**Kick-off: bomb-disposal robot with hands**

Bomb technicians still walk up to suspect bags, cars and doors because their robots have only a gripper. We will build a four-wheeled robot with a stereo camera head and two arms with five-fingered hands, so that an operator can use zips, handles and keys from a distance. We build to order for single customers, about 2 a year, each with changes.

**Transport**
- Van space, arms folded: 1,250 mm wide, 1,650 long, 1,500 high. Tail lift: 190 kg.

**Work**
- Each hand carries 6.8 kg (15 lb), such as a case by its handle, with the arm stretched out.
- At least 690 mm from shoulder to fingertip.
- Lifts such a load in each hand off the ground ahead of the wheels, and works a latch 1.4 m up.
- Unscrews a cap without letting go.
- Arm joints turn at 90 degrees a second.

**Driving**
- 0.7 m/s on the level, 20 degree ramps, and turning on the spot on paving.
- Clears rubble 110 mm high.
- Two hours of mixed work from 24 V, the voltage of the customers' chargers.

**Safety and weather**
- After an emergency stop or loss of motor power, wheels, arms and grip hold still. Video stays on after a stop.
- Works outdoors in showers.

**Cost**
- Parts and labour below $250,000 a robot, with little spent on tooling that a customer's change would scrap.

**Means**
- We have a general machine shop with sheet metal and welding. Regular suppliers cast, forge, mould, print, extrude, lay up composites, wind springs, cut gears, coat, and make circuit boards.

---

**What the load asks of each joint**

I start at the hand, because every kilogram there is paid for at the elbow, shoulder and waist. I set the upper arm at 300 mm, elbow to wrist rotator at 216, then 27 and 40 to the two other wrist axes, 88 to the knuckle and 101 of finger. That makes 772 mm from shoulder to fingertip. A handle lies 60 mm past the last wrist axis, so 643 mm from the shoulder.

- Shoulder: 6.8 x 9.81 x 0.643 = 43 N m, and about 57 with the arm's own weight.
- Elbow: 6.8 x 9.81 x 0.343 = 23 N m, about 27 with the forearm.
- Wrist: 6.8 x 9.81 x 0.10 = 6.7 N m, about 7.4 with the hand.

**Reaching the ground without a giant arm**

With a fixed column and shoulders 1,014 mm up, the arm would need a metre to the grip. Stretched out, the load alone would then ask 67 N m. I let the torso lean instead. The pitch axis is 490 mm below the shoulders. At 70 degrees they come down to 692 mm and forward by 460, so a hanging arm's grip is 49 mm above the ground and about 265 mm ahead of the tyres. Yaw and roll let the robot work to the side without driving.

Leaning right over with both arms stretched, the two loads ask 13.6 x 9.81 x 1.10 = 147 N m of the pitch axis. With torso and arms I estimate 260.

**Nineteen drives from few parts**

The joints need high torque, little backlash and a hole for cables. A planetary gearbox with 10 arc minutes of play lets the fingertip swing 2.2 mm from the shoulder alone. I choose strain wave sets with frameless motors for waist, neck, shoulders and elbows.

- Waist yaw and pitch: a size 32 set. 1.25 N m x 160 x 0.75 = 150 N m lasting, and 20 A x 0.138 x 160 x 0.75 = 330 at peak. Long holds go to the brake: 2.2 x 160 = 350 N m.
- Waist roll: a smaller size 25 set with the same motor, brake and board.
- Shoulder flexion and abduction: a size 20 set. 0.56 x 160 x 0.7 = 63 N m, rated 60.
- Upper-arm rotation, elbow and head pan: a size 17 set. 0.37 x 120 x 0.7 = 31 N m.

One size for the whole arm would save drawings, but the elbow would then carry a 76 mm drive where 70 does. The two sizes share rotor shaft, rotor bearings, brake and board. At two robots a year, that sharing does more for the cost than trimming any single part.

Housings, hubs and caps are turned from 7075 aluminium and drilled in jigs. Each drive plugs tail first into its socket, where radial screws hold it, so it can be changed whole.

The wrists and the head tilt use a 36 mm drive with a bought 304 to 1 reducer. It is rated 8 N m, and its drag seal holds 13.6 without power. A brake would lengthen the part of the arm where mass costs most.

**Hands behind an endless wrist**

Unscrewing a cap calls for a wrist that turns without end. Motors in the forearm with tendons would keep the hand light, but tendons can't cross such a joint; current can, through a slip ring. So ten bought actuators sit in each hand: one in each finger's knuckle, four in the thumb and two that spread the fingers. Crossed links bend each finger's outer joints. The no-back clutches in finger and thumb actuators keep the grip without power.

Phalanges and palm frames are milled from 7075. Rubber fingertips are the only pieces that need a mould of our own, a plain two-part one. Covers are sintered PA12: a carbon or injection-moulded shell would need tooling for every customer's change.

**Wheels, hull and power**

Steered wheels would need four more drives and room to swing. Skidding costs torque instead. With 160 kg on four wheels and a grip of 0.6, each tyre scrubs with 235 N. Over half the 890 mm wheelbase and half the 980 mm track that asks 235 x 0.445 / 0.49 x 0.25 = 53 N m. I buy 64 N m gear motors with brakes that hold 80. A 20 degree ramp asks only 34.

Motors in the wheels would add 3.1 kg of unsprung mass each, so they sit in the hull and drive through cardan shafts. Two equal, parallel wishbones carry each upright and keep the wheel upright. Their steel legs and bent bows are welded, with bought rod ends. Tyres are stock 20 x 6-10 quad tyres, 500 mm across.

The hull is welded from laser-cut 5052 sheet. Its sides are 8 mm thick so that the M4 deck screws can be tapped into their edges. The pair weighs 13 kg; in steel of that thickness it would be 37, and little or nothing would be left under the tail lift's limit. Two 24 V, 60 Ah batteries, 32 kg together, lie low between the axles and hold 2.9 kWh.

The column is a 74 x 3 aluminium tube. At 260 N m it sees about 23 MPa away from its cable hole. At the hole's edge it may be four times that, some 90 MPa, against the 240 at which 6061-T6 yields.

**Cables and the stop**

Arm looms run through the hollow drives. The waist yaws 170 degrees each way, and the hull is only 250 mm deep, too short to twist a thick cable that far. A slip ring under the yaw drive takes the turn. Behind the waist the trunk makes a free loop for pitch and roll, held by a clip that turns it up, clear of the lid.

The stop button opens a contactor in the motor supply. Spring-applied brakes then close in wheels, waist, neck, shoulders and elbows. Computer and radio are fed from before the contactor.

**Building and service**

The hull is welded and coated first. Then come the wheel controllers, brackets, motors, suspension and wheels, followed by batteries, decks and the other electronics. Drives are built aside. Waist, column and shoulder bar go on with the harness threaded, then the head, then each arm from the shoulder out, its hand last. Six side screws free the lid over the fuses. The wrist's slip ring comes out with its drive and unplugs.

**Check against the brief**

- Van: met. 1,135 mm wide of 1,250; about 1,460 long of 1,650 with the forearms folded up; about 1,330 high of 1,500 with the head at its worst tilt.
- Mass: 160 kg estimated, 171 with 7 % added for safety, so under the tail lift's 190 by estimate. To be weighed.
- Reach: met, 772 mm against 690.
- 6.8 kg at full stretch: within the ratings by calculation, but before the seals' drag: 57 of 60 N m at the shoulder, 27 of 31 at the elbow, 7.4 of 8 at the wrist. The margins at shoulder and wrist are thin and rest on estimated weights, so this isn't shown until the arm is weighed, the sums are redone and both joints tested. When the torso leans far as well, the waist's pitch and roll go past their rated torque, though not their peak, and long holds need their brakes.
- Two loads off the ground: the reach is met. The waist needs about 149 N m by estimate, which leaves next to nothing of its rated 150. The lift can draw on the 330 N m peak and a hold on the brake; how long the motor bears it has to be worked out from weighed parts and tested.
- Latch at 1.4 m: met. The grip reaches it about 320 mm ahead of the tyres.
- Unscrewing: the wrist turns without end. How tight a cap the fingers can hold is to be tested.
- 90 degrees a second: the shoulder motor runs 24 / 0.07 = 343 rad/s unloaded, 123 degrees a second at the joint, and the other arm drives reach about 120. What the windings' resistance takes from that under load has to be worked out and tested.
- Speed: met, 32 rpm gives 0.84 m/s against 0.7. Ramp and turning: met, 34 and 53 N m against 64, or 39 and 62 at 171 kg with a load in each hand. Paving that grips harder needs part of the 120 N m peak: even a grip of 1 asks 62 / 0.6 = 103 for the short time of a turn.
- Rubble: met at ride height against 110 mm, with 136 mm under the wishbone ends and about 157 under the hull. With the suspension fully compressed the hull keeps about 123, less what the tyres squash. That is to be tested; if it is over 13 mm, the suspension's upward travel must be cut.
- Two hours at 24 V: even all four wheels at rated torque draw 52 A, about 1.3 kW with the electronics, which the batteries feed for 2.2 hours. Mixed work is to be tested.
- Holding after a stop: met for the arms and for the closing of fingers and thumb, and by rating for the wheels. The shoulder's brake holds 96 N m against 57, the elbow's 72 against 27, and the wrist's seal 13.6 against 7.4. A finger's clutch holds 10, where the whole load at its tip asks 6.7. The ramp asks 34 N m of each wheel, or 39 with a load in each hand. If the upper pair slips, each lower wheel has to hold 2 x 39 = 78, and with weaker brakes the robot could roll into someone, so I order them to hold 80 at the wheel. That margin is thin and is to be tested. Missed for the sideways spread of the fingers, which has no lock, so a held object can shift. The spread actuators need no-back clutches too, for which the palm may have to grow, and whether their gears and pivot screws then bear the sideways load must be checked. Video: met.
- Showers: hull and waist have gaskets, sealing grommets and sealant, to be tested. Missed for the arms and the head, which are only covered: the boards in arms, hands and head are coated, and their solder joints brushed over after wiring, but the gaps at the joints must be sealed too. What the seals' drag takes from the shoulder's last 3 N m and the wrist's last 0.6 has to be worked out.
- Cost: not shown. Parts and labour have to be priced against the $250,000 before release. Shared drive parts, printed covers and the single simple mould serve it.

Weak spots that stay open: a finger closes with only about 10 N at its pad before it locks, and its rigid links don't wrap, so a heavy smooth object must be hooked or scooped. The customer must be asked whether that will do; if not, the knuckles need stronger actuators. The driver boards have room only for small ceramic capacitors, whose ripple must be measured. A chafed core could short beside a bomb, so grommets line the looms' holes in the sides of the head's yoke and in the forearm tubes. Some looms pass other aluminium holes without one; that can't stay. Each such hole must get one, and be widened where it is too tight; in the narrow ways beside the arm drives, which have no room for that, the edges must be rounded and the loom sleeved. The trunk's loop rests on sums and needs a trial at full lean.

The model below doesn't have three changes yet: locks for the fingers' spread, protection at the other loom holes, and seals at the joints of arms and head. All of them hold up its release, the first two for safety, the third because the robot has to work in the rain.

design.py (build123d, millimetres) builds the pieces and their assembly, and ends with product, the parts list, where each made piece names the folder of its shop programs. Its other words: bodies: what moves as one, the first standing still; joins: how the copies of a body hold; joints: a tree, each at 0 in the pose drawn; loops: pins that close a linkage; couples: gears, screws, belts and cables; rolls: how it runs on the floor; springs: their two ends; cables: drawn only; order: each copy with the way it comes from, and how far; show: about six seconds of the product at work; along: threaded on before the wire is fixed; yearly: how many are made in a year; spec: the ratings, loads, sizes and flows of such a product; drives: what moves each axis; tools: tool points with their payload; tolerances: datums, sizes and fits that matter, by piece. Part 1 of 6:

FILE: design.py
"""Four-wheeled bomb-disposal robot with a three-axis waist, a stereo head and two arms with five-fingered hands."""

import functools
import math
from bisect import bisect
from contextlib import contextmanager
from dataclasses import dataclass, replace
from itertools import accumulate

from build123d import *


# ---------------------------------------------------------------- sizes
# The nose points to -y, the robot's right is -x, and the front axle lies over the origin.

# Wheels and suspension
TYRE_D, TYRE_W, TREAD_DEPTH, TREAD_PITCHES = 500, 155, 8, 28
RIM_D, RIM_W, RIM_WELL_D, RIM_DISC = 254, 127, 226, 4  # 10 x 5 quad rim
RIM_SLOPE, VALVE_HOLE = (30, 42), 11.3  # flank of the well, with the hole of a TR412 valve
BEAD_D = 248.5  # of the tyre, before it is stretched onto the rim
WHEEL_PCD, WHEEL_PILOT = 110, 60  # quad hub 4/110
TRACK, WHEELBASE = 980, 890
AXLE_Z, MIDDLE_Y = TYRE_D / 2, WHEELBASE / 2
LINK, DROOP, BUMP = 196, 10.5, 10  # all links of a wheel are equally long and parallel
PIVOT_X, PIVOT_RISE, PIVOT_SPAN = 213, 100, 118
SHAFT_Z = AXLE_Z + LINK * math.sin(math.radians(DROOP))
UPRIGHT_X = PIVOT_X + LINK * math.cos(math.radians(DROOP))
BALL_D, BALL_W, EYE_D, EYE_W, STUD_REACH, ROD_START = 19, 14, 28, 10.5, 48, 32  # rod end M10, ISO 12240-4
LEG_D, LEG_FLAT, BOW_D, BOW_R, BOW_AT = 20, 7, 16, 66, 130
TOE_X, TOE_Y, TOE_D, TOE_PLATE = 246, 80, 16, 14
POST_D, POST_L, POST_DROPS = 18, 42, (28, 56, 84)
CLEVIS_W, CLEVIS_THROAT, UPRIGHT_W, UPRIGHT_THROAT = 36, 16, 74, 17
DAMPER_Y, DAMPER_TOP_Z, DAMPER_FOOT = (UPRIGHT_W + BALL_W) / 2, 355, (20, -62)
DAMPER_L = math.hypot(UPRIGHT_X + DAMPER_FOOT[0] - PIVOT_X, DAMPER_TOP_Z - AXLE_Z - DAMPER_FOOT[1])
SPRING_SEAT_D, SPRING_FITTED, SPRING_AT = 46, 140, 72
FRONT_SPRING, REAR_SPRING = (46, 7, 10, 161.5), (44, 6, 11, 162)  # outside, wire, coils, free length: 860 and 470 N as fitted
CARDAN_D, CARDAN_BORE, CARDAN_THROAT, CARDAN_PIN_AT, CARDAN_HUB = 40, 20, 17, 27, 36
WHEEL_BEARING, BEARING_AT = (25, 52, 37), 45
HUB_NUT, HUB_PITCH = (38, 7), 1.5  # KM5, DIN 981
WHEEL_RATING = (64, 120, 190)
HUB_FACE = 101  # from the outer universal joint

# Hull
HULL_W, HULL_BOTTOM, DECK_Z = 360, 160, 410
SIDE_T, DECK_T, BELLY_T, BULKHEAD_T, PANEL_T, SKIN_T = 8, 6, 3, 5, 3, 2
HULL_INNER, HULL_TOP, DECK_W = HULL_W - 2 * SIDE_T, DECK_Z - DECK_T, HULL_W + 2
NOSE_Y, NOSE_TOP_Y, NOSE_KNEE_Z, CHIN = -183, -169, 336, 50
BULKHEAD_YS = (175, WHEELBASE - 175)
LID_W, LID_H, LID_FRONT, LID_REAR = 336, 102, 170, 1046
LID_GASKET, LID_LIFT, HATCH_GASKET_T = (5, 2), 1.6, 1  # width and free thickness, and as squeezed
RAIL, RAIL_L = 15, 800
POD_OUT, POD_ROOT, POD_TIP, POD_BOTTOM, POD_TOP = 155, 420, 230, 215, 392
BATTERY, BATTERY_POST_X, BATTERY_HANDLE_X = (295, 195, 150), 35, 120
BATTERY_YS = (MIDDLE_Y - BATTERY[1] / 2, MIDDLE_Y + BATTERY[1] / 2)
STOP_BOX, STOP_BOX_AT = (130, 76, 44), (88, 995)
BEND_R = 4
GROMMET_D, SMALL_GROMMET_D, PALM_GROMMET_D, RUBBER_GRIP = 16, 6, 9, 0.5  # holes, and the oversize of what is pushed into them

# Looms, of thin-wall ETFE cores to SAE AS22759/32: AWG 20 (0.6 mm2, 7.5 A) is 1.3 across, AWG 26 is 0.8 and AWG 28 is 0.7.
LOOM, LOOM_W = 1.3, 9.4  # cores side by side: three AWG 20 a pole and an AWG 26 pair (4.3 as a bundle); past the slip ring two a pole (3.3)
TRUNK_D, WAIST_LEAD_D, BRANCH_D = 11, 6, 5  # in polyurethane hose; a waist lead has four AWG 20 a pole
FINGER_LEAD_D, THUMB_LEAD_D, SPREAD_LEAD_D = 1.7, 2.7, 1  # four cores twisted: AWG 28; two AWG 20 and two AWG 26; AWG 32

# Torso and head
TORSO_Y, YAW_Z, PITCH_Z, ROLL_Z, SHOULDER_Z, PAN_Z, TILT_Z = -55, 420, 524, 634, 1014, 1132, 1266
CLEVIS_TOP, CLEVIS_BASE, CLEVIS_DEPTH, CLEVIS_DISC, CLEVIS_NECK_D = 457, 22, 90, (150, 8), 118
EAR_IN, EAR_T, EAR_COVER_D = 38, 9, 110
ROLL_CHEEK_T, AXIS_COVER_D, FOOT_D = 10, 90, 100
COLUMN_D, COLUMN_WALL, COLUMN_BOTTOM, COLUMN_TOP, COLUMN_LAP = 74, 3, 688, 950, 30
BAR_D, BAR_FLATS, BAR_HALF, BAR_LAP, SHOULDER_X = 76, 70, 82, 22, 222
NECK_D, NECK_TOP = 118, 1106
STOP_PIN, STOP_PIN_IN = (8, 16), 8
YOKE_W, YOKE_GAP, YOKE_DEPTH, YOKE_BOTTOM, YOKE_SILL, YOKE_TOP, YOKE_WALL = 222, 136, 84, 1108, 1160, 1306, 2.5
YOKE_FRAME_X, YOKE_FRAME_T, YOKE_FRAME_W = 72, 3, 60
CAMERA_BOX, CAMERA_FACE_T, LENS_SPAN, LENS_D, LAMP_SPAN, LAMP_D = (132, 96, 78), 4, 76, 42, 32, 24
TILT_FACE_X = 54

# Arms
HUMERAL_AT, UPPER_ARM, ROTATOR_AT, WRIST_CROSS = 135, 300, 216, 40
CHEEK_T, CHEEK_R, CHEEK_W, BRIDGE_FROM, BRIDGE_TO = 5, 29.5, 40, 40, 54
CHEEK_KEY = (38, 8, 2)  # the tongue across a cheek's foot, which takes the joint's torque into the bridge: 125 MPa at 60 N m
FOREARM_TUBE_D = 37
SHELL_WALL, SEAM, END_BAND = 2, 0.8, 10
# Rows of a shell: along the limb, across from and to, front and back, fullness.
UPPER_ARM_ROWS = [(-36, -41, 41, -55, 55, 7.5), (0, -41, 41, -55.5, 55.5, 7.5), (48, -43, 43, -55.5, 55.5, 4.4), (85, -41, 41, -46, 46, 2.4), (133, -38, 38, -38, 38, 2)]
HUMERUS_ROWS = [(0, -37, 37, -37, 37, 2), (16, -36, 36, -34, 37, 2), (45, -33, 33, -20, 35, 2.4), (80, -28, 28, -5, 33, 3), (110, -24, 24, 1, 31, 4), (138, -22, 22, 1, 30, 4)]
FOREARM_ROWS = [(30, -43, 43, -16, 35, 3.6), (56, -45, 45, -28, 39, 3.4), (90, -42, 42, -35, 40, 2.6), (130, -39, 39, -38, 39, 2.2), (163, -38, 38, -38, 38, 2)]
WRIST_ROWS = [(-52, -38, 38, -38, 38, 2), (-25, -37, 37, -37, 37, 2.1), (0, -35, 35, -35, 35, 2.3), (21, -32, 32, -34, 34, 2.6)]

# Hands: z along the fingers from the flexion axis, the palm toward -y, the right thumb toward +x.
PALM_ROWS = [(2, -34, 29, -22, 22, 5), (22, -50, 36, -22, 22, 6), (40, -57, 38, -21, 22, 6), (60, -54, 38, -20, 21, 6), (78, -44, 36, -19, 19, 6)]
KNUCKLES = {"index": (21.5, 81), "middle": (0, 88), "ring": (-21.5, 76), "little": (-43, 62)}
FINGER_Y, SPREAD_DROP, LITTLE_LEVER, RING_LEVER = -7, 24, 7, 14
PROXIMAL, MIDDLE, DISTAL, FINGERTIP_L, FINGERTIP_BELLY = 45, 28, 13, 15, 5
PHALANX_R, TONGUE_BACK, TONGUE, FINGER_LINK_T, FINGER_LINK_W = 6.8, -1.5, 2.9, 1.5, 4.2
# A pinch of 67 N loads the straight finger's long link with 805 N, which is 260 MPa at the mouth of its stud's seat.
LONG_LINK_T, LONG_LINK_W, LONG_LINK_EYE, STUD_D, STUD_L, CRANK_LOBE = 2, 5.6, 7, 4, 6.5, 4.3
# Pins of the crossed links: radius, and angle from the finger's line toward the palm
KNUCKLE_ANCHOR, MIDDLE_CRANK, PROXIMAL_ANCHOR, DISTAL_CRANK = (6.5, 135), (6.5, -135), (4.5, 90), (4.8, -140)
KNUCKLE_D, KNUCKLE_BACK, KNUCKLE_FACE, KNUCKLE_TAIL, KNUCKLE_TAIL_W, KNUCKLE_SCREWS = 20, -6, 5.5, 24, 14, 19
DIGIT_PLATE, THUMB_PITCH, THUMB_ROOT = 3, 36, (31, -8, 22)
PALM_FRONT, PALM_BACK, PALM_BOARD_Y = 4.1, 8.1, 10.6
PALM_BOARD, PALM_BOARD_AT = (35, 35), (-10, 42)
SPREAD_R, SPREAD_EAR = 7, 17
FINGER_PLUG, SPREAD_PLUG, END_PLUG = (13.4, 7.8), (13.2, 14.9), 12.7  # from the palm board's middle
PIVOT_THREAD, PIVOT_SHOULDER, PIVOT_HEAD, PIVOT_KEY, THRUST_WASHER_T = (5, 3.8), (8, 4.5), (11, 1.5), 3, 0.3  # a spreading finger's shoulder screw: diameters and lengths
SHIM_D, SHIM_T = 10, 0.5  # keeps the middle finger's screw off its actuator
DRIVE_PIN_R, CASE_DOWELS = 4.5, (15, 22)  # pins on an actuator's output, and dowels in its tail, from its axis
CASE_DOWEL_HOLE_D = 2.02  # H7, through which a 2 m6 dowel slides into an actuator's tail
FINGER_PAD, PROXIMAL_PAD, PALM_GRIP_Y, PALM_GRIP_T = (9, 10, 1), (11, 18, 1), -19.5, 2
POWER_BOARD, BOARD_T = (130, 90), 1.6

SLIP, BOND = 0.05, 0.03  # play of a shaft that slides in or is glued, and of one that must run true in retaining compound
TIGHT, SEAT = 0.04, 0.01  # interference of a bush or wheel bearing in aluminium, and of a slim bearing

RANGES = {"waist yaw": (-170, 170), "waist pitch": (-30, 70), "waist roll": (-30, 30), "head pan": (-170, 170), "head tilt": (-45, 60),
          "shoulder flexion": (-40, 175), "shoulder abduction": (0, 160), "humeral rotation": (-40, 90), "elbow": (0, 150),
          "wrist rotation": None, "wrist deviation": (-45, 15), "wrist flexion": (-60, 60), "curl": (-45, 90),
          "index spread": (0, 20), "little spread": (0, 40), "thumb": ((0, 90), (45, 93), (0, 65), (-25, 80))}
HEAD_PAN, HEAD_TILT = -18, 0
POSE = {"right": {"shoulder flexion": 64, "shoulder abduction": 30, "humeral rotation": -13, "elbow": 89, "wrist rotation": 147, "wrist deviation": 10,
                  "wrist flexion": -22, "curl": (8, 10, 10, 16), "index spread": 0, "little spread": 22, "thumb": (65, 46, 17, 24)},
        "left": {"shoulder flexion": 22, "shoulder abduction": 20, "humeral rotation": 22, "elbow": 84, "wrist rotation": 60, "wrist deviation": 14,
                 "wrist flexion": -6, "curl": (72, 72, 72, 72), "index spread": 0, "little spread": 0, "thumb": (0, 55, 0, -20)}}
PAYLOAD_KG = 6.8


@dataclass
class Drive:
    """A joint drive. z runs from the output face to the tail, which plugs into the link that carries it. Its inside is"""
    name: str
    od: float
    tail: float
    hub: float
    plate: float  # the hub's floor
    bolts: tuple  # output: circle, count, thread
    race: tuple  # crossed roller bearing: bore, outside, width
    cap_thread: float
    spline: tuple  # circular spline: outside, width, bolt circle, thread
    cup: tuple  # flexspline: pitch diameter, depth, boss, boss thickness, bolt circle, thread, count
    ball: tuple  # rotor bearings: bore, outside, width
    ball_ring: float  # outside of their inner rings
    flat: float  # from the axis to the flats on the rotor shaft
    sleeve: float
    magnet_ring: tuple  # outside, thickness
    motor: tuple  # outside, stack, end winding, stator bore, rotor bore
    brake: tuple  # outside, length, bore, disc, bolt circle, thread, screw length
    thrust: float  # ring behind the output bearing, where the housing's mouth is too wide to bear it
    flange: float  # the housing's body behind the circular spline
    screws: tuple  # lengths of those in the end shield, the circular spline and the flexspline
    radial: tuple  # screws in the tail: count, thread, z
    stub: float  # idler journal on the socket
    board_d: float
    ratio: int
    rating: tuple  # rated and peak N m, degrees a second
    race0: float = 5.5  # where the output bearing begins

    def __post_init__(self):
        self.race1 = self.race0 + self.race[2]
        self.mouth = self.race1 + self.thrust
        self.register = self.cap_thread + 0.6  # centres the cap, and the output bearing in it, on the housing
        self.spline0 = self.plate + self.cup[1]
        self.spline1 = self.spline0 + self.spline[1]
        self.step = self.spline1 + self.flange
        self.front_ball = self.spline1 + 2
        self.stack0 = self.front_ball + self.ball[2] + 1 + self.motor[2]
        self.stack1 = self.stack0 + self.motor[1]
        self.rear_ball = self.stack1 + 2
        self.shield = self.stack1 + self.motor[2] + 1
        self.floor = self.rear_ball + self.ball[2] + 2
        self.board = self.floor + self.brake[1] + 1.5
        self.magnet = self.board - MAGNET_GAP - self.magnet_ring[1]
        self.shaft_end = self.magnet - 0.6
        self.room = self.board + LOOM_ROOM
        self.back = self.room + 2
        self.gap = self.back + 0.5 - PILOT  # between the cheeks of a fork
        self.centre = PILOT + self.gap / 2
        self.shield_d, self.shield_bore = self.motor[0] + 6, self.brake[0] + 1
        self.board_bore, self.board_pcd, self.board_hole = self.sleeve + 2 * BUSH_WALL, (self.board_d - 2 + self.shield_bore) / 2, 2.7


PILOT, FINE, RELIEF = 1, 0.75, 1.5  # depth of a link's recess on a hub; pitch and relief of the drives' ring threads
TRUE, WAVE_GAP = 0.02, 0.8  # play of a register; fitted height of the wave washer behind a rear rotor bearing
KEEPER_SCREW, KEEPER_HEAD, KEEPER_OFF = (2, 4), (6, 1.2), 2.25  # DIN 921 screws round a front rotor bearing, and from its seat to their axes
MAGNET_GAP, BUSH_WALL, BUSH_RIM, LOOM_ROOM = 0.4, 0.8, 0.6, 7  # the room leaves 4.8 over a cable bush, where a loom's bend takes 4.6
# Hall sensors in the stator commutate. The only magnet near the board turns with the output's cable sleeve, and gives the joint's angle as soon as the power is on.
# A joint's torque is worked out from its current
# The brakes close without power, and whenever a joint stands still: 96 N m in a shoulder, 72 N m in the other arm drives, 350 N m in the waist.
ARM = Drive("Arm", od=70, tail=62, hub=55, plate=8, bolts=(38, 4, 5), race=(50, 66, 8), cap_thread=67, spline=(60, 6.5, 54, 3), cup=(43.2, 21.5, 27, 3.5, 19, 5, 6),
            ball=(12, 18, 4), ball_ring=14, flat=5.4, sleeve=8, magnet_ring=(16, 3), motor=(50, 10, 4, 35, 26), brake=(44, 9, 24, 32, 38, 2, 8), thrust=0, flange=3.5,
            screws=(8, 12, 10), radial=(4, 4, 44.8), stub=16, board_d=58, ratio=120, rating=(31, 60, 120))
# Shoulder flexion and abduction have a size 20 set and a wider motor, with the arm drive's shaft, bearings, brake and board.
SHOULDER = replace(ARM, name="Shoulder", od=BAR_D, tail=70, race0=4.5, plate=16.5, cap_thread=73, spline=(70, 7.5, 62, 3), cup=(50.8, 21.5, 32, 3.5, 24, 5, 8),
                   motor=(58, 10, 4, 43, 26), thrust=2, radial=(4, 4, 54.3), ratio=160, rating=(60, 78, 120))
WAIST = Drive("Waist", od=92, tail=85, hub=75, plate=10, bolts=(52, 6, 6), race=(70, 86, 8), cap_thread=89, spline=(85, 10, 75, 4), cup=(63.5, 25, 40, 5, 30, 6, 8),
              ball=(20, 32, 7), ball_ring=23.8, flat=9, sleeve=14, magnet_ring=(24, 4), motor=(70, 18, 5, 51, 40), brake=(61, 16, 32, 45, 53, 3, 12), thrust=1.5, flange=3.5,
              screws=(10, 16, 14), radial=(6, 6, 56.8), stub=25, board_d=78, ratio=160, rating=(87, 229, 60))
# Yaw and pitch have the roll's motor, brake and board behind a size 32 set. Through 160 to 1 at 75 %, its 1.25 N m give 150, and 20 A at 0.138 N m an ampere give 330.
HEAVY = replace(WAIST, name="Heavy", od=116, tail=92, hub=78, plate=22.5, bolts=(58, 6, 6), race=(70, 100, 13), cap_thread=113, spline=(110, 14, 100, 5),
                cup=(81.3, 30, 52, 6, 40, 8, 8), thrust=3, flange=16, screws=(14, 25, 20), radial=(6, 6, 91), rating=(150, 330, 60))
WAIST_DRIVES = (WAIST, HEAVY)
SLEEVE_START, SLEEVE_WALL, WRIST_SLEEVE_WALL = 1, 0.5, 0.25
DOWEL_D, DOWEL_L, DOWEL_IN = 8, 14, 6  # the waist's dowels, and how deep they are pressed in
DOWEL_HOLE_D = DOWEL_D + 0.03  # H7, in which the free end of such a dowel (m6) slides
DOWEL_POSITION = 0.02  # the zone for the axis of a dowel hole between a hub and its ear or cheek
ARM_FOOT, ARM_FOOT_T = 47, 7  # from a shoulder's abduction axis to the flexion drive's face
ARM_FOOT_SINK = 3  # of the foot's screw heads under the abduction drive, and of the barrel's sole under the cable groove


class WRIST:
    """The wrist drive, with z as for the others. Its inside is"""
    name, od, tail, hub, ring = "Wrist", 36, 31, 24, 37
    # The drag seal takes 0.026 N m of the motor's torque. Through 304 to 1 at 70 %, 8 N m ask 0.063 of its 0.075, and 2.5 A at 0.037 N m an ampere give 14.2.
    bolts, radial, ratio, rating = (17, 4, 3), (4, 3, 38), 304, (8, 13.6, 120)
    reducer, motor, ball, ball_ring, flat, sleeve, magnet_ring = (30, 1.5, 19), (25, 10, 2.5, 15, 11), (8, 12, 3.5), 9.4, 3.6, 4.5, (9, 2)
    step, stack0, stack1, shield, rear_ball, floor, board, centre = 21.5, 22.5, 32.5, 35.5, 36.5, 40, 43, 21.5
    magnet, room = board - MAGNET_GAP - magnet_ring[1], board + LOOM_ROOM
    back = room + 1.5
    board_d, board_bore, board_pcd, board_hole = 30, sleeve + 2 * BUSH_WALL, 24, 2.2
    foot, foot_t = 27, 4


AL, AL_HARD, AL_SHEET, STEEL = "aluminium 6061-T6", "aluminium 7075-T6", "aluminium 5052-H32", "structural steel S355"
BRIGHT, BLACK, GLOSS, NOSE_BLUE = "aluminium", "#17191a paint", "#101214 paint", "#2b4a70 paint"
ANODISED = "black anodised"

# ---------------------------------------------------------------- features

X, Y, Z = Vector(1, 0, 0), Vector(0, 1, 0), Vector(0, 0, 1)
CUT, KEEP = Mode.SUBTRACT, Mode.INTERSECT
FLIP = Rot(180, 0, 0)
PITCH = {2: 0.4, 2.5: 0.45, 3: 0.5, 4: 0.7, 5: 0.8, 6: 1, 8: 1.25, 10: 1.5}
CLEARANCE = {2: 2.4, 2.5: 2.9, 3: 3.4, 4: 4.5, 5: 5.5, 6: 6.6, 8: 9, 10: 11}
SIDES = (-1, 1)


def polar(r, angle):
    return r * math.cos(math.radians(angle)), r * math.sin(math.radians(angle))


def facing(way, *points):
    """Places on a face whose outward normal is way."""
    return [Location(Plane(p, z_dir=way)) for p in points]


def frame(origin, x, z):
    return Location(Plane(origin, x_dir=x, z_dir=z))


def point(place, *local):
    return (place * Pos(*(local or (0, 0, 0)))).position


def heading(place, way=Z):
    return point(place, *way) - place.position


def bolt_circle(pcd, count, start=0, on=Pos()):
    return [on * Pos(*polar(pcd / 2, start + k * 360 / count)) for k in range(count)]


def round_about(d, z, angles, on=Pos()):
    """Places on a cylinder, facing outward."""
    return [on * Rot(0, 0, a) * Pos(d / 2, 0, z) * Rot(0, 90, 0) for a in angles]


@dataclass
class Holes:
    """Like holes; each runs along -z of its place."""
    places: list
    d: float
    depth: float
    tap: float = 0
    tap_depth: float = 0
    sink: float = 0
    counterbore: tuple = (0, 0)
    end: str = "through"  # or "point", "flat"
    ream: bool = False

    def seats(self):
        return [p * Pos(0, 0, -self.counterbore[1]) for p in self.places]


def tapped(places, m, depth, blind=False):
    return Holes(places, round(m - PITCH[m], 2), depth + blind * 2 * PITCH[m], m, depth, end="point" if blind else "through")


def clear(places, m, depth, **more):
    return Holes(places, CLEARANCE[m], depth, **more)


def roomy(places, m, depth):
    """Clearance holes that take up the scatter of welding and bending."""
    return Holes(places, m + 1, depth)


def countersunk(places, m, depth):
    return clear(places, m, depth, sink=round(2.24 * m, 2))


def dowel_seats(places, d=DOWEL_D, depth=DOWEL_IN):
    """Blind holes, reamed tight."""
    return Holes(places, d - 0.02, depth + 1, end="point", ream=True)


def dowel_holes(places, depth, d=DOWEL_HOLE_D):
    return Holes(places, d, depth, ream=True)


def dowel_sockets(places):
    """Blind holes, into which the free ends of dowels slide."""
    return Holes(places, DOWEL_HOLE_D, DOWEL_L - DOWEL_IN + 1, end="point", ream=True)


def drill(holes):
    for h in holes:
        r, (wide, sunk) = h.d / 2, h.counterbore
        mouth = ([(h.sink / 2 + 0.2, 0.2), (r, r - h.sink / 2)] if h.sink else [(wide / 2, 0), (wide / 2, -sunk), (r, -sunk)] if wide
                 else [(h.tap / 2, 0), (h.tap / 2, -h.tap_depth), (r, -h.tap_depth)] if h.tap else [(r, 0)])
        wall = mouth[:-1] if h.tap_depth == h.depth else [*mouth, (r, -h.depth)]
        section = Plane.XZ * outline((0, wall[0][1]), *wall, (0, -h.depth - (h.end == "point") * r / math.tan(math.radians(59))))
        with Locations(*h.places):
            add(Solid.revolve(section, 360, Axis.Z), mode=CUT)


def outline(*corners):
    """A face through corners (u, v) or (u, v, radius)."""
    spots, ends = [Vector(*c[:2]) for c in corners], []
    for k, (corner, at) in enumerate(zip(corners, spots)):
        if len(corner) == 2:
            ends.append((at, None, at))
            continue
        a, b = (spots[k - 1] - at).normalized(), (spots[(k + 1) % len(spots)] - at).normalized()
        half = math.acos(a.dot(b)) / 2
        ends.append((at + a * corner[2] / math.tan(half), at + (a + b).normalized() * corner[2] * (1 / math.sin(half) - 1), at + b * corner[2] / math.tan(half)))
    return closed(ends)


def belt(*wheels):
    """The face inside a belt laid anticlockwise round circles (u, v, radius); radius 0 is a corner."""
    normals = [math.degrees(math.atan2(b[1] - a[1], b[0] - a[0]) - math.acos((a[2] - b[2]) / math.dist(a[:2], b[:2]))) for a, b in zip(wheels, wheels[1:] + wheels[:1])]
    rim = lambda w, angle: Vector(*w[:2]) + Vector(*polar(w[2], angle))
    return closed([(rim(w, normals[k - 1]), rim(w, normals[k - 1] + (normals[k] - normals[k - 1]) % 360 / 2) if w[2] else None, rim(w, normals[k])) for k, w in enumerate(wheels)])


def closed(arcs):
    edges = []
    for (start, middle, end), following in zip(arcs, arcs[1:] + arcs[:1]):
        if middle is not None:
            edges.append(Edge.make_three_point_arc(start, middle, end))
        if (following[0] - end).length > 1e-6:
            edges.append(Edge.make_line(end, following[0]))
    return Face(Wire(edges))


PLANES = {"x": (Plane.YZ, X), "y": (Plane.XZ, Y), "z": (Plane.XY, Z)}


def pad(sketch, axis, start, end, mode=Mode.ADD):
    """Extrudes a sketch along an axis; its u and v are the other two, in the order x, y, z."""
    plane, way = PLANES[axis]
    extrude(Pos(way * start) * (plane * sketch), amount=end - start, dir=way, mode=mode)


def boss(d, axis, start, end, at=(0, 0), mode=Mode.ADD):
    pad(Pos(*at) * Face(Wire.make_circle(d / 2)), axis, start, end, mode)


def rectangle(u0, u1, v0, v1, r=0):
    return outline(*[(u, v, r) if r else (u, v) for u, v in ((u0, v0), (u1, v0), (u1, v1), (u0, v1))])


def centred(length, width, r=0):
    return rectangle(-length / 2, length / 2, -width / 2, width / 2, r)


def block(x0, x1, y0, y1, z0, z1, mode=Mode.ADD):
    pad(rectangle(x0, x1, y0, y1), "z", z0, z1, mode)


def hexagon(flats):
    return outline(*[polar(flats / math.sqrt(3), 60 * k) for k in range(6)])


def folded(line, t, r=BEND_R):
    """The section of a sheet bent along the middle line through these points."""
    spots, left, right = [Vector(*p) for p in line], [], []
    ways = [(b - a).normalized() for a, b in zip(spots, spots[1:])]
    for at, a, b in zip(spots, ways[:1] + ways, ways + ways[-1:]):
        off, turn = Z.cross(a + b) * (t / 2 / (1 + a.dot(b))), a.cross(b).Z
        for side, p, inner in ((left, at + off, turn > 0), (right, at - off, turn < 0)):
            side.append((p.X, p.Y) if a is b else (p.X, p.Y, r if inner else r + t))
    return outline(*right, *left[::-1])


@dataclass
class Turned:
    """A round piece along z. From start, outside and inside list (diameter, z where it ends). Threads: (male, diameter, from the open end, to)."""
    start: float
    outside: list
    inside: list = ()
    threads: list = ()
    edge: float = 0.4  # lead-in chamfer
    pitch: float = FINE

    def side(self, steps, sign):
        """The corners (r, z) of the outside (sign 1) or the inside (-1), with their chamfers."""
        corners, z0 = [], self.start
        reliefs = [k for k in range(1, len(steps) - 1) if sign * steps[k][0] < min(sign * steps[k - 1][0], sign * steps[k + 1][0]) and steps[k][1] - steps[k - 1][1] <= RELIEF]
        for k, (d, z1) in enumerate(steps):
            r = d / 2
            c0, c1 = (0 if n in reliefs else min(self.edge, max(sign * (d - steps[n][0]) / 2, 0)) if 0 <= n < len(steps) else self.edge for n in (k - 1, k + 1))
            corners += ([(r - sign * c0, z0)] if c0 else []) + [(r, z0 + c0), (r, z1 - c1)] + ([(r - sign * c1, z1)] if c1 else [])
            z0 = z1
        return [p for p, q in zip(corners, [(-1, 0)] + corners) if math.dist(p, q) > 1e-6]

    def sketch(self):
        inner = self.side(self.inside, -1) or [(0, self.start), (0, self.outside[-1][1])]
        return Plane.XZ * outline(*self.side(self.outside, 1), *inner[::-1])


def lathe(*corners, mode=Mode.ADD):
    revolve(Plane.XZ * outline(*corners), Axis.Z, mode=mode)


def turned_piece(profile, holes=()):
    with BuildPart() as piece:
        revolve(profile.sketch(), Axis.Z)
        drill(holes)
    return piece.part


def ring(bore, outside, z0, z1, edge=0.3):
    return turned_piece(Turned(z0, [(outside, z1)], [(bore, z1)], edge=edge))


def flat_piece(sketch, t, holes=()):
    with BuildPart() as piece:
        extrude(sketch, amount=t, dir=Z)
        drill(holes)
    return piece.part


def oval(z, x0, x1, y0, y1, n):
    """A section across a limb; n is 2 for an ellipse and 6 for nearly square."""
    power = lambda v: math.copysign(abs(v) ** (2 / n), v) if abs(v) > 1e-9 else 0
    fine = [Vector((x0 + x1 + (x1 - x0) * power(math.sin(t))) / 2, (y0 + y1 + (y1 - y0) * power(math.cos(t))) / 2, z) for t in (k * math.pi / 400 for k in range(801))]
    run = [0, *accumulate((b - a).length for a, b in zip(fine, fine[1:]))]
    spots = [(bisect(run, s := run[-1] * k / 28) - 1, s) for k in range(28)]
    return Wire([Edge.make_spline([fine[i] + (fine[i + 1] - fine[i]) * ((s - run[i]) / (run[i + 1] - run[i])) for i, s in spots], periodic=True, parameters=list(range(29)))])


def sculpted(rows, wall=0, count=12):
    """Even sections on smooth curves through the rows; with a wall, those of the room inside, which runs past both ends."""
    if wall:
        rows = [(r[0] + (r is rows[-1]) - (r is rows[0]), r[1] + wall, r[2] - wall, r[3] + wall, r[4] - wall, r[5]) for r in rows]
    rates = [[(v - u) / (b[0] - a[0]) for u, v in zip(a, b)] for a, b in zip(rows, rows[1:])]
    slopes = [rates[0], *([2 * p * q / (p + q) if p * q > 0 else 0 for p, q in zip(a, b)] for a, b in zip(rates, rates[1:])), rates[-1]]
    sections = []
    for i in range(count):
        z = rows[0][0] + (rows[-1][0] - rows[0][0]) * i / (count - 1)
        k = min(bisect([r[0] for r in rows], z), len(rows) - 1) - 1
        h = rows[k + 1][0] - rows[k][0]
        t = (z - rows[k][0]) / h
        sections.append(Face(oval(*[(1 + 2 * t) * (1 - t) ** 2 * a + t * (1 - t) ** 2 * h * p + t * t * (3 - 2 * t) * b + t * t * (t - 1) * h * q
                                    for a, b, p, q in zip(rows[k], rows[k + 1], slopes[k], slopes[k + 1])])))
    return sections


def mirrored(part):
    with BuildPart() as piece:
        add(part)
        mirror(about=Plane.YZ, mode=Mode.REPLACE)
    return piece.part


PIECES = {}


def thread(male, d, start, end, pitch=None):
    return {"male": male, "d": d, "pitch": pitch or PITCH[d], "from": list(start), "to": list(end)}


def threads_of(holes=(), profile=None):
    return ([thread(False, h.tap, p.position, point(p, 0, 0, -h.tap_depth)) for h in holes if h.tap for p in h.places]
            + [thread(male, d, (0, 0, z0), (0, 0, z1), profile.pitch) for male, d, z0, z1 in (profile.threads if profile else ())])


def made(name, material, finish, holes=(), profile=None, **more):
    PIECES[name] = {"folder": name.lower().replace(" ", "_"), "material": material, "finish": finish, **more}
    if listed := threads_of(holes, profile):
        PIECES[name]["threads"] = listed


def bought(name, sold_as, material, finish, grams, threads=(), **more):
    PIECES[name] = {"bought": sold_as, "material": material, "finish": finish, "grams": grams, **({"threads": threads} if threads else {}), **more}


# ---------------------------------------------------------------- standard parts

CAP_HEADS = {2: (3.8, 1.5), 2.5: (4.5, 2), 3: (5.5, 2.5), 4: (7, 3), 5: (8.5, 4), 6: (10, 5), 8: (13, 6), 10: (16, 8)}  # head, key
BUTTON_HEADS = {2.5: (4.7, 1.4), 3: (5.7, 1.65), 4: (7.6, 2.2), 5: (9.5, 2.75), 6: (10.5, 3.3)}  # head, height
SMALL_KEYS = {2.5: 1.5, 3: 2, 4: 2.5, 5: 3, 6: 4}


def shank(m, length):
    return [(0, -length), (0.38 * m, -length), (m / 2, 0.12 * m - length)]


def make_cap_screw(m, length):
    head, key = CAP_HEADS[m]
    with BuildPart() as screw:
        lathe(*shank(m, length), (m / 2, 0), (head / 2, 0), (head / 2, 0.9 * m), (head / 2 - 0.08 * m, m), (0, m))
        pad(hexagon(key), "z", 0.45 * m, m, CUT)
    return screw.part


def make_button_screw(m, length):
    head, high = BUTTON_HEADS[m]
    with BuildPart() as screw:
        lathe(*shank(m, length), (m / 2, 0), (head / 2, 0), (head / 2, 0.2 * high), (0.4 * head, 0.65 * high), (0.24 * head, high), (0, high))
        pad(hexagon(SMALL_KEYS[m]), "z", 0.35 * high, high, CUT)
    return screw.part


def make_countersunk_screw(m, length):
    with BuildPart() as screw:
        lathe(*shank(m, length), (m / 2, -0.62 * m), (1.12 * m, 0), (0, 0))
        pad(hexagon(SMALL_KEYS[m]), "z", -0.44 * m, 0, CUT)
    return screw.part


def make_tapping_screw(d, length):
    with BuildPart() as screw:
        lathe((0, -length), (0.1 * d, -length), (d / 2, 0.8 * d - length), (d / 2, 0), (0.95 * d, 0), (0.95 * d, 0.48 * d), (0.62 * d, 0.83 * d), (0, 0.83 * d))
        for sizes in ((d, 0.25 * d), (0.25 * d, d)):
            pad(centred(*sizes), "z", 0.38 * d, d, CUT)
    return screw.part


def make_keeper_screw():
    (m, length), (head, high) = KEEPER_SCREW, KEEPER_HEAD
    with BuildPart() as screw:
        lathe(*shank(m, length), (m / 2, 0), (head / 2, 0), (head / 2, 0.7 * high), (0.2 * head, high), (0, high))
        pad(centred(2 * head, m / 4), "z", high / 2, high, CUT)
    return screw.part


def make_jam_nut():
    with BuildPart() as nut:
        pad(hexagon(16), "z", 0, 5)
        Hole(5)
    return nut.part


def make_lock_nut():
    with BuildPart() as nut:
        pad(hexagon(10), "z", 0, 5.2)
        boss(9, "z", 5.2, 7)
        Hole(3)
    return nut.part


def make_joint_pin():
    return turned_piece(Turned(0, [(3, 12)], edge=0.3))


def make_link_pin():
    return turned_piece(Turned(0, [(2, 6)], edge=0.2))


def make_cross_pin():
    return turned_piece(Turned(0, [(8, 32)], edge=0.8))


def make_dowel(d, length):
    return turned_piece(Turned(0, [(d, length)], edge=d / 10))


LINK_STUD = Turned(-STUD_L, [(STUD_D, 0), (STUD_D + 2, 0.7)], edge=0.2)


def make_link_stud():
    return turned_piece(LINK_STUD)


def make_spread_stud():
    return turned_piece(Turned(-5, [(2, 0), (3.5, 0.7)], edge=0.2))


def make_spread_pivot():
    """Its shoulder stands on the finger base at z = 0."""
    shoulder, top = PIVOT_SHOULDER, PIVOT_SHOULDER[1] + PIVOT_HEAD[1]
    with BuildPart() as screw:
        revolve(Turned(-PIVOT_THREAD[1], [(PIVOT_THREAD[0], 0), shoulder, (PIVOT_HEAD[0], top)], edge=0.1).sketch(), Axis.Z)
        pad(hexagon(PIVOT_KEY), "z", top - 3, top, CUT)
    return screw.part


def make_shim_washer():
    return ring(PIVOT_THREAD[0] + 0.1, SHIM_D, 0, SHIM_T, 0)


def make_thrust_washer():
    return ring(PIVOT_SHOULDER[0] + 0.1, PIVOT_HEAD[0], 0, THRUST_WASHER_T, 0)


SCREWS = {"Cap": "ISO4762 M", "Button": "ISO7380 M", "Countersunk": "ISO10642 M", "Tapping": "TAPPING "}
PIECES.update({"Jam nut": {"bought": "ISO4035 M10"}, "Lock nut": {"bought": "ISO7040 M6"}, "Cross pin": {"bought": "ISO2338 8x32"},
               "Waist dowel": {"bought": f"ISO2338 {DOWEL_D}x{DOWEL_L}"}})
for name, sizes, weight in (("Joint pin", (3, 12), 0.67), ("Stop pin", STOP_PIN, 2.6), ("Case dowel", (2, 6), 0.15), ("Lug dowel", (2, 8), 0.2)):
    bought(name, "hardened dowel pin {} m6 x {}, steel, ISO 8734".format(*sizes), "hardened steel, 60 HRC", "ground steel", weight)
bought("Link pin", "half-length grooved pin 2 x 6, DIN 1472, hardened", "steel", "bright steel", 0.15)
made("Link stud", "stainless steel 420", "ground steel")
bought("Spread stud", "plain headed pin 2 m6 x 5, hardened and ground", "hardened steel, 60 HRC", "ground steel", 0.2)
bought("Spread pivot", "low-head shoulder screw 8 x 4.5, M5, 12.9", "alloy steel", "bright steel", 3.3, [thread(True, PIVOT_THREAD[0], (0, 0, 0), (0, 0, -PIVOT_THREAD[1]))])
bought("Keeper screw", "slotted pan head screw with large head M{} x {}, DIN 921, A2".format(*KEEPER_SCREW), "stainless steel", "stainless steel", 0.3,
       [thread(True, KEEPER_SCREW[0], (0, 0, 0), (0, 0, -KEEPER_SCREW[1]))])
bought("Shim washer", "shim washer 5 x 10 x 0.5, DIN 988", "steel", "bright steel", 0.23)
bought("Thrust washer", "PTFE-coated shim washer 8 x 11 x 0.3", "bronze", "bronze", 0.11)

# ---------------------------------------------------------------- arm and waist drives


def output_bolts(d, on=FLIP):
    return bolt_circle(d.bolts[0], d.bolts[1], 180 / d.bolts[1], on)


def tail_angles(d):
    return [90 + k * 360 / d.radial[0] for k in range(d.radial[0])]


def tail_screws(d, outside, angles=None, on=Pos()):
    """The holes of a socket for the screws that go into a drive's tail."""
    return countersunk(round_about(outside, d.radial[2], angles or tail_angles(d), on), d.radial[1], (outside - d.tail) / 2 + 1)


def spline_bolts(d, z):
    return bolt_circle(d.spline[2], 12, 15, Pos(0, 0, z) * FLIP)


def cup_bolts(d, on):
    return bolt_circle(d.cup[4], d.cup[6], 180 / d.cup[6] * (d is HEAVY), on)


def keeper_bolts(d):
    """Their heads hold the outer ring of the front rotor bearing on its shoulder, against the wave generator's thrust when the load drives."""
    return bolt_circle(d.ball[1] + 2 * KEEPER_OFF, 3, 0, Pos(0, 0, d.front_ball + d.ball[2]))


def board_bolts(d, z):
    return bolt_circle(d.board_pcd, 2, 45, Pos(0, 0, z))


def output_dowels(d, on=FLIP):
    return bolt_circle(d.bolts[0], 2, 0, on)


def pilot_dowel_holes(d, z, t):
    """For a hub's dowels, in a plate whose inner face lies at z. They are reamed from that side, in one set-up with the pilot recess."""
    return dowel_holes(output_dowels(d, Pos(0, 0, z + PILOT) * FLIP), t - PILOT)


def tail_dowels(on=Pos()):
    """They take a heavy drive's torque from its shoulder into its socket."""
    return bolt_circle((HEAVY.od + HEAVY.tail) / 2, 2, 0, Pos(0, 0, HEAVY.step) * on)


MOTOR_LEAD, BRAKE_LEAD, SHIELD_ANGLES = 135, 25, (75, 195, 315)  # round the axis
MOTOR_PADS = {"Arm": (-13.1, 10.7), "Waist": (-20, 15), "Wrist": (-12.6, 2.7)}  # the first of three on each driver board
BRIDGE_PITCHES, WAIST_PAD_HOLE = {"Arm": 7.5, "Waist": 10.2}, 1.7
LEAD_HOLES = {"Arm": 3.5, "Shoulder": 3.5, "Waist": 4.5, "Wrist": 2.1}
HALL_PLUGS = {"Arm": (-10, 18), "Waist": (-16, 25), "Wrist": (1, 6.3)}


def motor_lead(d):
    return polar(d.board_pcd / 2 - 1.3 * (d is WRIST), MOTOR_LEAD)


def motor_pads(d):
    x, y = MOTOR_PADS[d.name]
    return [(x, y - k * BRIDGE_PITCHES[d.name]) for k in range(3)]


def lead_hole(d):
    """The way of the motor's sleeved leads to the driver board and through it; on top the phases are soldered, and the Hall sensors plugged in."""
    return Holes([Pos(*motor_lead(d), d.board)], LEAD_HOLES[d.name], d.board - d.shield)


def brake_bolts(d, z):
    return bolt_circle(d.brake[4], 3, 0, Pos(0, 0, z))


def brake_holes(d):
    top = d.floor + d.brake[1]
    return clear(brake_bolts(d, top), d.brake[5], d.brake[1], counterbore=(CAP_HEADS[d.brake[5]][0] + 0.5, top - d.shield - d.brake[6]))


def shield_screws(d, diameter):
    return round_about(diameter, d.floor + d.brake[1] / 2, SHIELD_ANGLES)


def housing_profile(d):
    shoulder, wall, end = d.mouth + 7, d.front_ball + d.ball[2], d.board - 0.5
    return Turned(d.mouth, [(d.cap_thread, shoulder - RELIEF), (d.cap_thread - 1.2, shoulder), (d.register - TRUE, shoulder + 3), (d.od, d.step), (d.tail - SLIP, end)],
                  [(d.spline[0], d.spline1), (d.cup[0] + 2.8, d.spline1 + 1), (d.ball[1] - 2, d.front_ball), (d.ball[1] - SEAT, wall), (d.motor[0] - 1.6, d.stack0),
                   (d.motor[0] + SLIP, d.stack1 + 1), (d.motor[0] + 3, d.shield), (d.shield_d, end)],
                  [(True, d.cap_thread, d.mouth, shoulder - RELIEF)], edge=0.3)

def housing_holes(d):
    return [tapped(spline_bolts(d, d.spline1), d.spline[3], d.screws[1] - d.spline[1] + 1, blind=True),
            tapped(round_about(d.tail - SLIP, d.radial[2], tail_angles(d)), d.radial[1], (d.tail - d.motor[0]) / 2 + 1.2),
            countersunk(shield_screws(d, d.tail - 0.4), 3, (d.tail - d.shield_d) / 2 + 0.5),
            tapped(keeper_bolts(d), KEEPER_SCREW[0], KEEPER_SCREW[1] + 1, blind=d in WAIST_DRIVES), *[dowel_seats(tail_dowels())] * (d is HEAVY)]


def cap_profile(d):
    threaded = d.mouth + 6
    return Turned(2, [(d.od, threaded + 3.8)], [(d.hub + 0.5, d.race0 - 1), (d.race[1] - 5, d.race0), (d.race[1], d.race1 - RELIEF), (d.cap_thread + 0.4, d.race1),
                                                (d.cap_thread, threaded), (d.register, threaded + 3.8)], [(False, d.cap_thread, threaded, d.race1)], edge=0.3)


def thrust_profile(d):
    return Turned(d.race1, [(d.cap_thread - 1, d.mouth), (d.spline[0] - SLIP, d.mouth + 4)], [(d.race[1] - 5, d.mouth + 4)], edge=0.2)


def cap_holes(d):
    return [Holes(bolt_circle(d.od - 7, 2, 0, Pos(0, 0, 2) * FLIP), 2.5, 1.2, end="point")]  # for a pin spanner


def hub_profile(d):
    end = d.race1 + 5
    return Turned(0, [(d.hub - SLIP, d.race0), (d.race[0] + SEAT, d.race1 - 1.5), (d.race[0] - 1.2, d.race1), (d.race[0], end)],
                  [(d.sleeve + 0.1, d.plate), (d.cup[2], d.plate + 1), *[(d.cup[0] + 1.5, end)] * (end > d.plate + 1)], [(True, d.race[0], end, d.race1)], edge=0.3)


def hub_holes(d):
    cup = tapped(cup_bolts(d, FLIP), d.cup[5], d.plate)
    if d is HEAVY:
        return [tapped(output_bolts(d), d.bolts[2], 13, blind=True), cup, dowel_seats(output_dowels(d))]
    if d is SHOULDER:
        return [tapped(output_bolts(d), d.bolts[2], 11.5, blind=True), cup]
    return [tapped(output_bolts(d), d.bolts[2], d.plate + 1), cup, *[dowel_holes(output_dowels(d), d.plate + 1, DOWEL_D - 0.02)] * (d is WAIST)]


def nut_profile(d):
    return Turned(d.race1, [(d.race[0] + 7, d.race1 + 4.5)], [(d.race[0], d.race1 + 4.5)], [(False, d.race[0], d.race1 + 4.5, d.race1)], edge=0.3)


def nut_holes(d):
    return [Holes(round_about(d.race[0] + 7, d.race1 + 2.25, (0, 180)), 2, 1.5, end="point")]  # for a hook spanner


def shaft_profile(d):
    start, end, wall = d.spline0 - 4, d.shaft_end, d.front_ball + d.ball[2]
    return Turned(start, [(d.ball[0] - BOND, d.front_ball), (d.ball[0] + SEAT, wall), (d.ball_ring, wall + 2), (d.motor[4] + 2, d.stack0 - 2), (d.motor[4] - SLIP, d.stack1 + 1.5),
                          (d.ball_ring, d.rear_ball), (d.ball[0] + SEAT, d.rear_ball + d.ball[2]), (d.ball[0] - BOND, end)], [(d.sleeve + 1, end)], edge=0.3)


def shaft_flats(d):
    """The flats that turn the reducer and the brake, each from an end of the shaft inward."""
    if d is WRIST:
        return [(WRIST_SHAFT.start, d.reducer[2] - 1)]
    shaft = shaft_profile(d)
    return [(shaft.start, d.front_ball - 1), (shaft.outside[-1][1], d.floor)]


def rotor_shaft(d, profile):
    with BuildPart() as shaft:
        revolve(profile.sketch(), Axis.Z)
        for stretch in shaft_flats(d):
            block(-d.ball[0], d.ball[0], d.flat, d.ball[0], *sorted(stretch), CUT)
    return shaft.part


def flatted_hub(d, profile, start, end):
    """A hub whose bore has a flat, for the one on the rotor shaft."""
    with BuildPart() as hub:
        boss(d.ball[0] + 1, "z", start, end)
        block(-d.ball[0], d.ball[0], d.flat + BOND, d.ball[0], start, end, KEEP)
        revolve(profile.sketch(), Axis.Z)
    return hub.part


def shield_profile(d):
    """It is pushed in over the motor's leads; the rear bearing slides in it, against a wave washer."""
    return Turned(d.rear_ball, [(d.ball[1] + 5, d.shield), (d.shield_d - TRUE, d.board)],
                  [(d.ball[1] + SEAT, d.rear_ball + d.ball[2] + WAVE_GAP), (d.ball[1] - 3, d.floor), (d.shield_bore, d.board)], edge=0.3)


def shield_holes(d):
    return [tapped(board_bolts(d, d.board), 2.5, 4.5, blind=True), lead_hole(d), tapped(brake_bolts(d, d.floor), d.brake[5], d.floor - d.shield),
            tapped(shield_screws(d, d.shield_d), 3, (d.shield_d - d.shield_bore) / 2 + 0.2)]


def wave_washer(d):
    """The ring that its waves fill as fitted; it is 1.6 high when free"""
    return ring(d.ball[1] - 2.8, d.ball[1] - 0.2, 0, WAVE_GAP, 0)


def sleeve_end(d):
    return d.board + 1


def cable_sleeve(d, wall=SLEEVE_WALL):
    """It turns with the output; its far end runs in the cable bush."""
    with BuildPart() as sleeve:
        boss(d.sleeve, "z", SLEEVE_START, sleeve_end(d))
        boss(d.sleeve - 2 * wall, "z", SLEEVE_START, sleeve_end(d), mode=CUT)
    return sleeve.part


def bush_profile(d):
    """It stands still in the driver board and covers the sleeve's end, so that the loom bends over no edge that turns."""
    top, throat = BOARD_T + BUSH_RIM, d.sleeve - 2 * (WRIST_SLEEVE_WALL if d is WRIST else SLEEVE_WALL)
    return Turned(0, [(d.board_bore - SLIP, BOARD_T), (d.board_bore + 1, top)], [(d.sleeve + 0.1, sleeve_end(d) - d.board + 0.3), (throat, top)], edge=0.25)


def output_magnet(d):
    return ring(d.sleeve + SLIP, d.magnet_ring[0], 0, d.magnet_ring[1], 0.1)


def brake(d):
    outside, length, bore, disc = d.brake[:4]
    return turned_piece(Turned(d.floor, [(outside, d.floor + length)], [(bore, d.floor + 1), (disc + 1, d.floor + 3), (bore, d.floor + length)], edge=0.2), [brake_holes(d)])


def brake_disc(d):
    """Its hub stands against the inner ring of the rear rotor bearing."""
    outside = [(d.ball_ring, d.floor + 1.1), (d.brake[3], d.floor + 2.9), (d.ball[0] + 6, d.shaft_end)]
    return flatted_hub(d, Turned(d.rear_ball + d.ball[2], outside, [(d.ball[0], d.shaft_end)], edge=0.2), d.floor + 0.5, d.shaft_end - 1)


def driver_board(d):
    with BuildPart() as board:
        boss(d.board_d, "z", 0, BOARD_T)
        Hole(d.board_bore / 2)
        drill([Holes(board_bolts(d, BOARD_T), d.board_hole, BOARD_T), Holes(on_top(BOARD_T, [motor_lead(d)]), lead_hole(d).d, BOARD_T)])
        if d is WAIST:
            drill([Holes(on_top(BOARD_T, motor_pads(d)), WAIST_PAD_HOLE, BOARD_T)])
    return board.part


def circular_spline(d):
    return turned_piece(Turned(d.spline0, [(d.spline[0], d.spline1)], [(d.cup[0] + 0.1, d.spline1)]), [clear(spline_bolts(d, d.spline0), d.spline[3], d.spline[1])])


def flexspline(d):
    r, boss_r, bore, top = d.cup[0] / 2 - 0.15, d.cup[2] / 2, d.sleeve / 2 + 1.5, d.plate + d.cup[3]
    with BuildPart() as cup:
        lathe((bore, d.plate), (boss_r - 0.3, d.plate), (boss_r, d.plate + 0.3), (boss_r, d.plate + 2), (r, d.plate + 2, 2), (r, d.spline1), (r - 0.7, d.spline1),
              (r - 0.7, d.plate + 2.7, 1.3), (boss_r, d.plate + 2.7), (boss_r, top), (bore, top))
        drill([clear(cup_bolts(d, Pos(0, 0, top)), d.cup[5], d.cup[3])])
    return cup.part


def wave_generator(d):
    """Its hub stands against the inner ring of the front rotor bearing."""
    outside = [(d.ball[0] + 8, d.spline0), (d.cup[0] - 2.2, d.spline1 - 0.3), (d.ball_ring, d.front_ball)]
    return flatted_hub(d, Turned(d.spline0 - 4, outside, [(d.ball[0], d.front_ball)], edge=0.3), d.spline0 - 3, d.front_ball - 1.5)


def stator(d):
    outside, _, winding, bore, _ = d.motor
    coil = outside - (2.4 if d is WRIST else 3.2)
    return turned_piece(Turned(d.stack0 - winding, [(coil, d.stack0), (outside, d.stack1), (coil, d.stack1 + winding)],
                               [(bore + 2.6, d.stack0), (bore, d.stack1), (bore + 2.6, d.stack1 + winding)], edge=0.25))


def rotor(d):
    past = 0.5 if d is WRIST else 2
    return ring(d.motor[4], d.motor[3] - 1.2, d.stack0 - past, d.stack1 + past)


def inner_ring(sizes, split):
    return ring(sizes[0], split, 0, sizes[2], 0.2)


def outer_ring(sizes, split):
    """With the rolling elements and seals, which lie a little under its faces."""
    bore, outside, width = sizes
    land = (outside - split + bore) / 2
    with BuildPart() as outer:
        add(ring(2 * land, outside, 0, width, 0.2))
        lathe((split / 2 + 0.05, 0.3), (land, 0.3), (land, width - 0.3), (split / 2 + 0.05, width - 0.3))
    return outer.part


def make_arm_drive_housing():
    return turned_piece(housing_profile(ARM), housing_holes(ARM))


def make_arm_bearing_cap():
    return turned_piece(cap_profile(ARM), cap_holes(ARM))


def make_arm_output_hub():
    return turned_piece(hub_profile(ARM), hub_holes(ARM))


def make_arm_bearing_nut():
    return turned_piece(nut_profile(ARM), nut_holes(ARM))


def make_arm_rotor_shaft():
    return rotor_shaft(ARM, shaft_profile(ARM))


def make_arm_end_shield():
    return turned_piece(shield_profile(ARM), shield_holes(ARM))


def make_arm_cable_sleeve():
    return cable_sleeve(ARM)


def make_arm_driver_board():
    return driver_board(ARM)


def make_arm_circular_spline():
    return circular_spline(ARM)


def make_arm_flexspline():
    return flexspline(ARM)


def make_arm_wave_generator():
    return wave_generator(ARM)


def make_arm_stator():
    return stator(ARM)


def make_arm_rotor():
    return rotor(ARM)


def make_arm_output_bearing_inner():
    return inner_ring(ARM.race, ARM.race[0] + 7)


def make_arm_output_bearing_outer():
    return outer_ring(ARM.race, ARM.race[0] + 7)


def make_arm_rotor_bearing_inner():
    return inner_ring(ARM.ball, ARM.ball_ring)


def make_arm_rotor_bearing_outer():
    return outer_ring(ARM.ball, ARM.ball_ring)


def make_arm_cable_bush():
    return turned_piece(bush_profile(ARM))


def make_arm_output_magnet():
    return output_magnet(ARM)


def make_arm_wave_washer():
    return wave_washer(ARM)


def make_arm_brake():
    return brake(ARM)


def make_arm_brake_disc():
    return brake_disc(ARM)


def make_shoulder_drive_housing():
    return turned_piece(housing_profile(SHOULDER), housing_holes(SHOULDER))


def make_shoulder_bearing_cap():
    return turned_piece(cap_profile(SHOULDER), cap_holes(SHOULDER))


def make_shoulder_output_hub():
    return turned_piece(hub_profile(SHOULDER), hub_holes(SHOULDER))


def make_shoulder_thrust_ring():
    return turned_piece(thrust_profile(SHOULDER))


def make_shoulder_end_shield():
    return turned_piece(shield_profile(SHOULDER), shield_holes(SHOULDER))


def make_shoulder_cable_sleeve():
    return cable_sleeve(SHOULDER)


def make_shoulder_circular_spline():
    return circular_spline(SHOULDER)


def make_shoulder_flexspline():
    return flexspline(SHOULDER)


def make_shoulder_wave_generator():
    return wave_generator(SHOULDER)


def make_shoulder_stator():
    return stator(SHOULDER)


def make_shoulder_rotor():
    return rotor(SHOULDER)


def make_waist_drive_housing():
    return turned_piece(housing_profile(WAIST), housing_holes(WAIST))


def make_waist_bearing_cap():
    return turned_piece(cap_profile(WAIST), cap_holes(WAIST))


def make_waist_output_hub():
    return turned_piece(hub_profile(WAIST), hub_holes(WAIST))


def make_waist_bearing_nut():
    return turned_piece(nut_profile(WAIST), nut_holes(WAIST))


def make_waist_rotor_shaft():
    return rotor_shaft(WAIST, shaft_profile(WAIST))


def make_waist_end_shield():
    return turned_piece(shield_profile(WAIST), shield_holes(WAIST))


def make_waist_cable_sleeve():
    return cable_sleeve(WAIST)


def make_waist_driver_board():
    return driver_board(WAIST)


def make_waist_circular_spline():
    return circular_spline(WAIST)


def make_waist_flexspline():
    return flexspline(WAIST)


def make_waist_wave_generator():
    return wave_generator(WAIST)


def make_waist_stator():
    return stator(WAIST)


def make_waist_rotor():
    return rotor(WAIST)


def make_waist_output_bearing_inner():
    return inner_ring(WAIST.race, WAIST.race[0] + 7)


def make_waist_output_bearing_outer():
    return outer_ring(WAIST.race, WAIST.race[0] + 7)


def make_waist_rotor_bearing_inner():
    return inner_ring(WAIST.ball, WAIST.ball_ring)


def make_waist_rotor_bearing_outer():
    return outer_ring(WAIST.ball, WAIST.ball_ring)


def make_waist_cable_bush():
    return turned_piece(bush_profile(WAIST))


def make_waist_output_magnet():
    return output_magnet(WAIST)


def make_waist_wave_washer():
    return wave_washer(WAIST)


def make_waist_thrust_ring():
    return turned_piece(thrust_profile(WAIST))


def make_waist_brake():
    return brake(WAIST)


def make_waist_brake_disc():
    return brake_disc(WAIST)


def make_heavy_drive_housing():
    return turned_piece(housing_profile(HEAVY), housing_holes(HEAVY))


def make_heavy_bearing_cap():
    return turned_piece(cap_profile(HEAVY), cap_holes(HEAVY))


def make_heavy_output_hub():
    return turned_piece(hub_profile(HEAVY), hub_holes(HEAVY))


def make_heavy_thrust_ring():
    return turned_piece(thrust_profile(HEAVY))


HEAVY_NOTCH = (4, 3)  # width and depth; it turns the yaw's slip ring


def make_heavy_cable_sleeve():
    end = sleeve_end(HEAVY)
    with BuildPart() as sleeve:
        add(cable_sleeve(HEAVY))
        pad(centred(2 * HEAVY.sleeve, HEAVY_NOTCH[0]), "z", end - HEAVY_NOTCH[1], end, CUT)
    return sleeve.part


def make_heavy_circular_spline():
    return circular_spline(HEAVY)


def make_heavy_flexspline():
    return flexspline(HEAVY)


def make_heavy_wave_generator():
    return wave_generator(HEAVY)


def make_heavy_output_bearing_inner():
    return inner_ring(HEAVY.race, HEAVY.race[0] + 12)


def make_heavy_output_bearing_outer():
    return outer_ring(HEAVY.race, HEAVY.race[0] + 12)


for size, reducer, race, grams in (
        (ARM, "17, 120 to 1, 31 N m, peak 70 N m", "slim crossed roller bearing {} x {} x {}, sealed", (75, 30, 40, 34, 46)),
        (SHOULDER, "20, 160 to 1, 64 N m lasting, peak 120 N m", None, (115, 50, 85)),
        (WAIST, "25, 160 to 1, 87 N m, peak 229 N m", "slim crossed roller bearing {} x {} x {}, sealed", (185, 85, 140, 48, 62)),
        (HEAVY, "32, 160 to 1, 178 N m, peak 484 N m", "crossed roller bearing {} x {} x {}, split outer ring, 27.7 kN, sealed", (420, 170, 300, 150, 200))):
    n, reducer = size.name, f"strain wave reducer, high-torque cup component set {reducer}, bore {size.ball[0]}"
    made(f"{n} drive housing", AL_HARD, ANODISED if size is HEAVY else BRIGHT, housing_holes(size), housing_profile(size))
    made(f"{n} bearing cap", AL_HARD, BRIGHT, (), cap_profile(size))
    made(f"{n} output hub", AL_HARD, BRIGHT, hub_holes(size), hub_profile(size))
    made(f"{n} cable sleeve", "phenolic laminate", "brown plastic")
    if size.thrust:
        made(f"{n} thrust ring", "stainless steel 303", "stainless steel")
    bought(f"{n} circular spline", reducer, "cast iron", "grey steel", grams[0])
    bought(f"{n} flexspline", reducer, "alloy steel", "bright steel", grams[1])
    bought(f"{n} wave generator", reducer, "bearing steel", "bright steel", grams[2])
    for part, weight in zip(("inner", "outer"), grams[3:]):
        bought(f"{n} output bearing {part}", race.format(*size.race), "bearing steel", "bright steel", weight)
for size, motor, holding, grams in (
        (ARM, "frameless torque motor 50 x 10, bore 26, 0.37 N m, 24 V winding, Hall sensors in its slots", "0.6 N m, 24 V 5 W", (80, 37, 60, 16)),
        (WAIST, "frameless torque motor 70 x 18, bore 40, 1.25 N m, 24 V winding, Hall sensors in its slots", "2.2 N m, 24 V 7 W", (250, 110, 220, 40))):
    n = size.name
    made(f"{n} bearing nut", AL_HARD, BRIGHT, (), nut_profile(size))
    made(f"{n} rotor shaft", AL_HARD, BRIGHT)
    made(f"{n} end shield", AL_HARD, BRIGHT, shield_holes(size), shield_profile(size))
    made(f"{n} driver board", "FR4", "green plastic")
    bought(f"{n} stator", motor, "laminated silicon steel", "copper", grams[0])
    bought(f"{n} rotor", motor, "steel ring with neodymium magnets", "nickel", grams[1])
    for part, weight in (("brake", grams[2]), ("brake disc", grams[3])):
        bought(f"{n} {part}", f"flat spring-applied brake {holding}, bore {size.ball[0]}, {size.brake[0]} x {size.brake[1]}", "steel", "blackened steel", weight)
    bought(f"{n} wave washer", f"wave washer for a bearing of {size.ball[1]}, 1.6 high when free, 25 N as fitted", "spring steel", "blackened steel", 0.3)
made("Shoulder end shield", AL_HARD, BRIGHT, shield_holes(SHOULDER), shield_profile(SHOULDER))
for part, material, finish, weight in (("stator", "laminated silicon steel", "copper", 105), ("rotor", "steel ring with neodymium magnets", "nickel", 90)):
    bought(f"Shoulder {part}", "frameless torque motor 58 x 10, bore 26, 0.56 N m, 24 V winding, Hall sensors in its slots", material, finish, weight)
for part, weight in (("inner", 1.2), ("outer", 1.9)):
    bought(f"Arm rotor bearing {part}", "ball bearing 6701, 12 x 18 x 4", "bearing steel", "bright steel", weight)
    PIECES[f"Waist rotor bearing {part}"] = {"bought": "BEARING 6804"}
for size, weight in ((ARM, 3.4), (WAIST, 8.9), (WRIST, 0.7)):
    bought(f"{size.name} output magnet", "ring magnet {1} x {0} x {2}, N42SH, magnetised across".format(size.sleeve, *size.magnet_ring), "sintered neodymium", "nickel", weight)
    made(f"{size.name} cable bush", "phenolic laminate", "brown plastic")
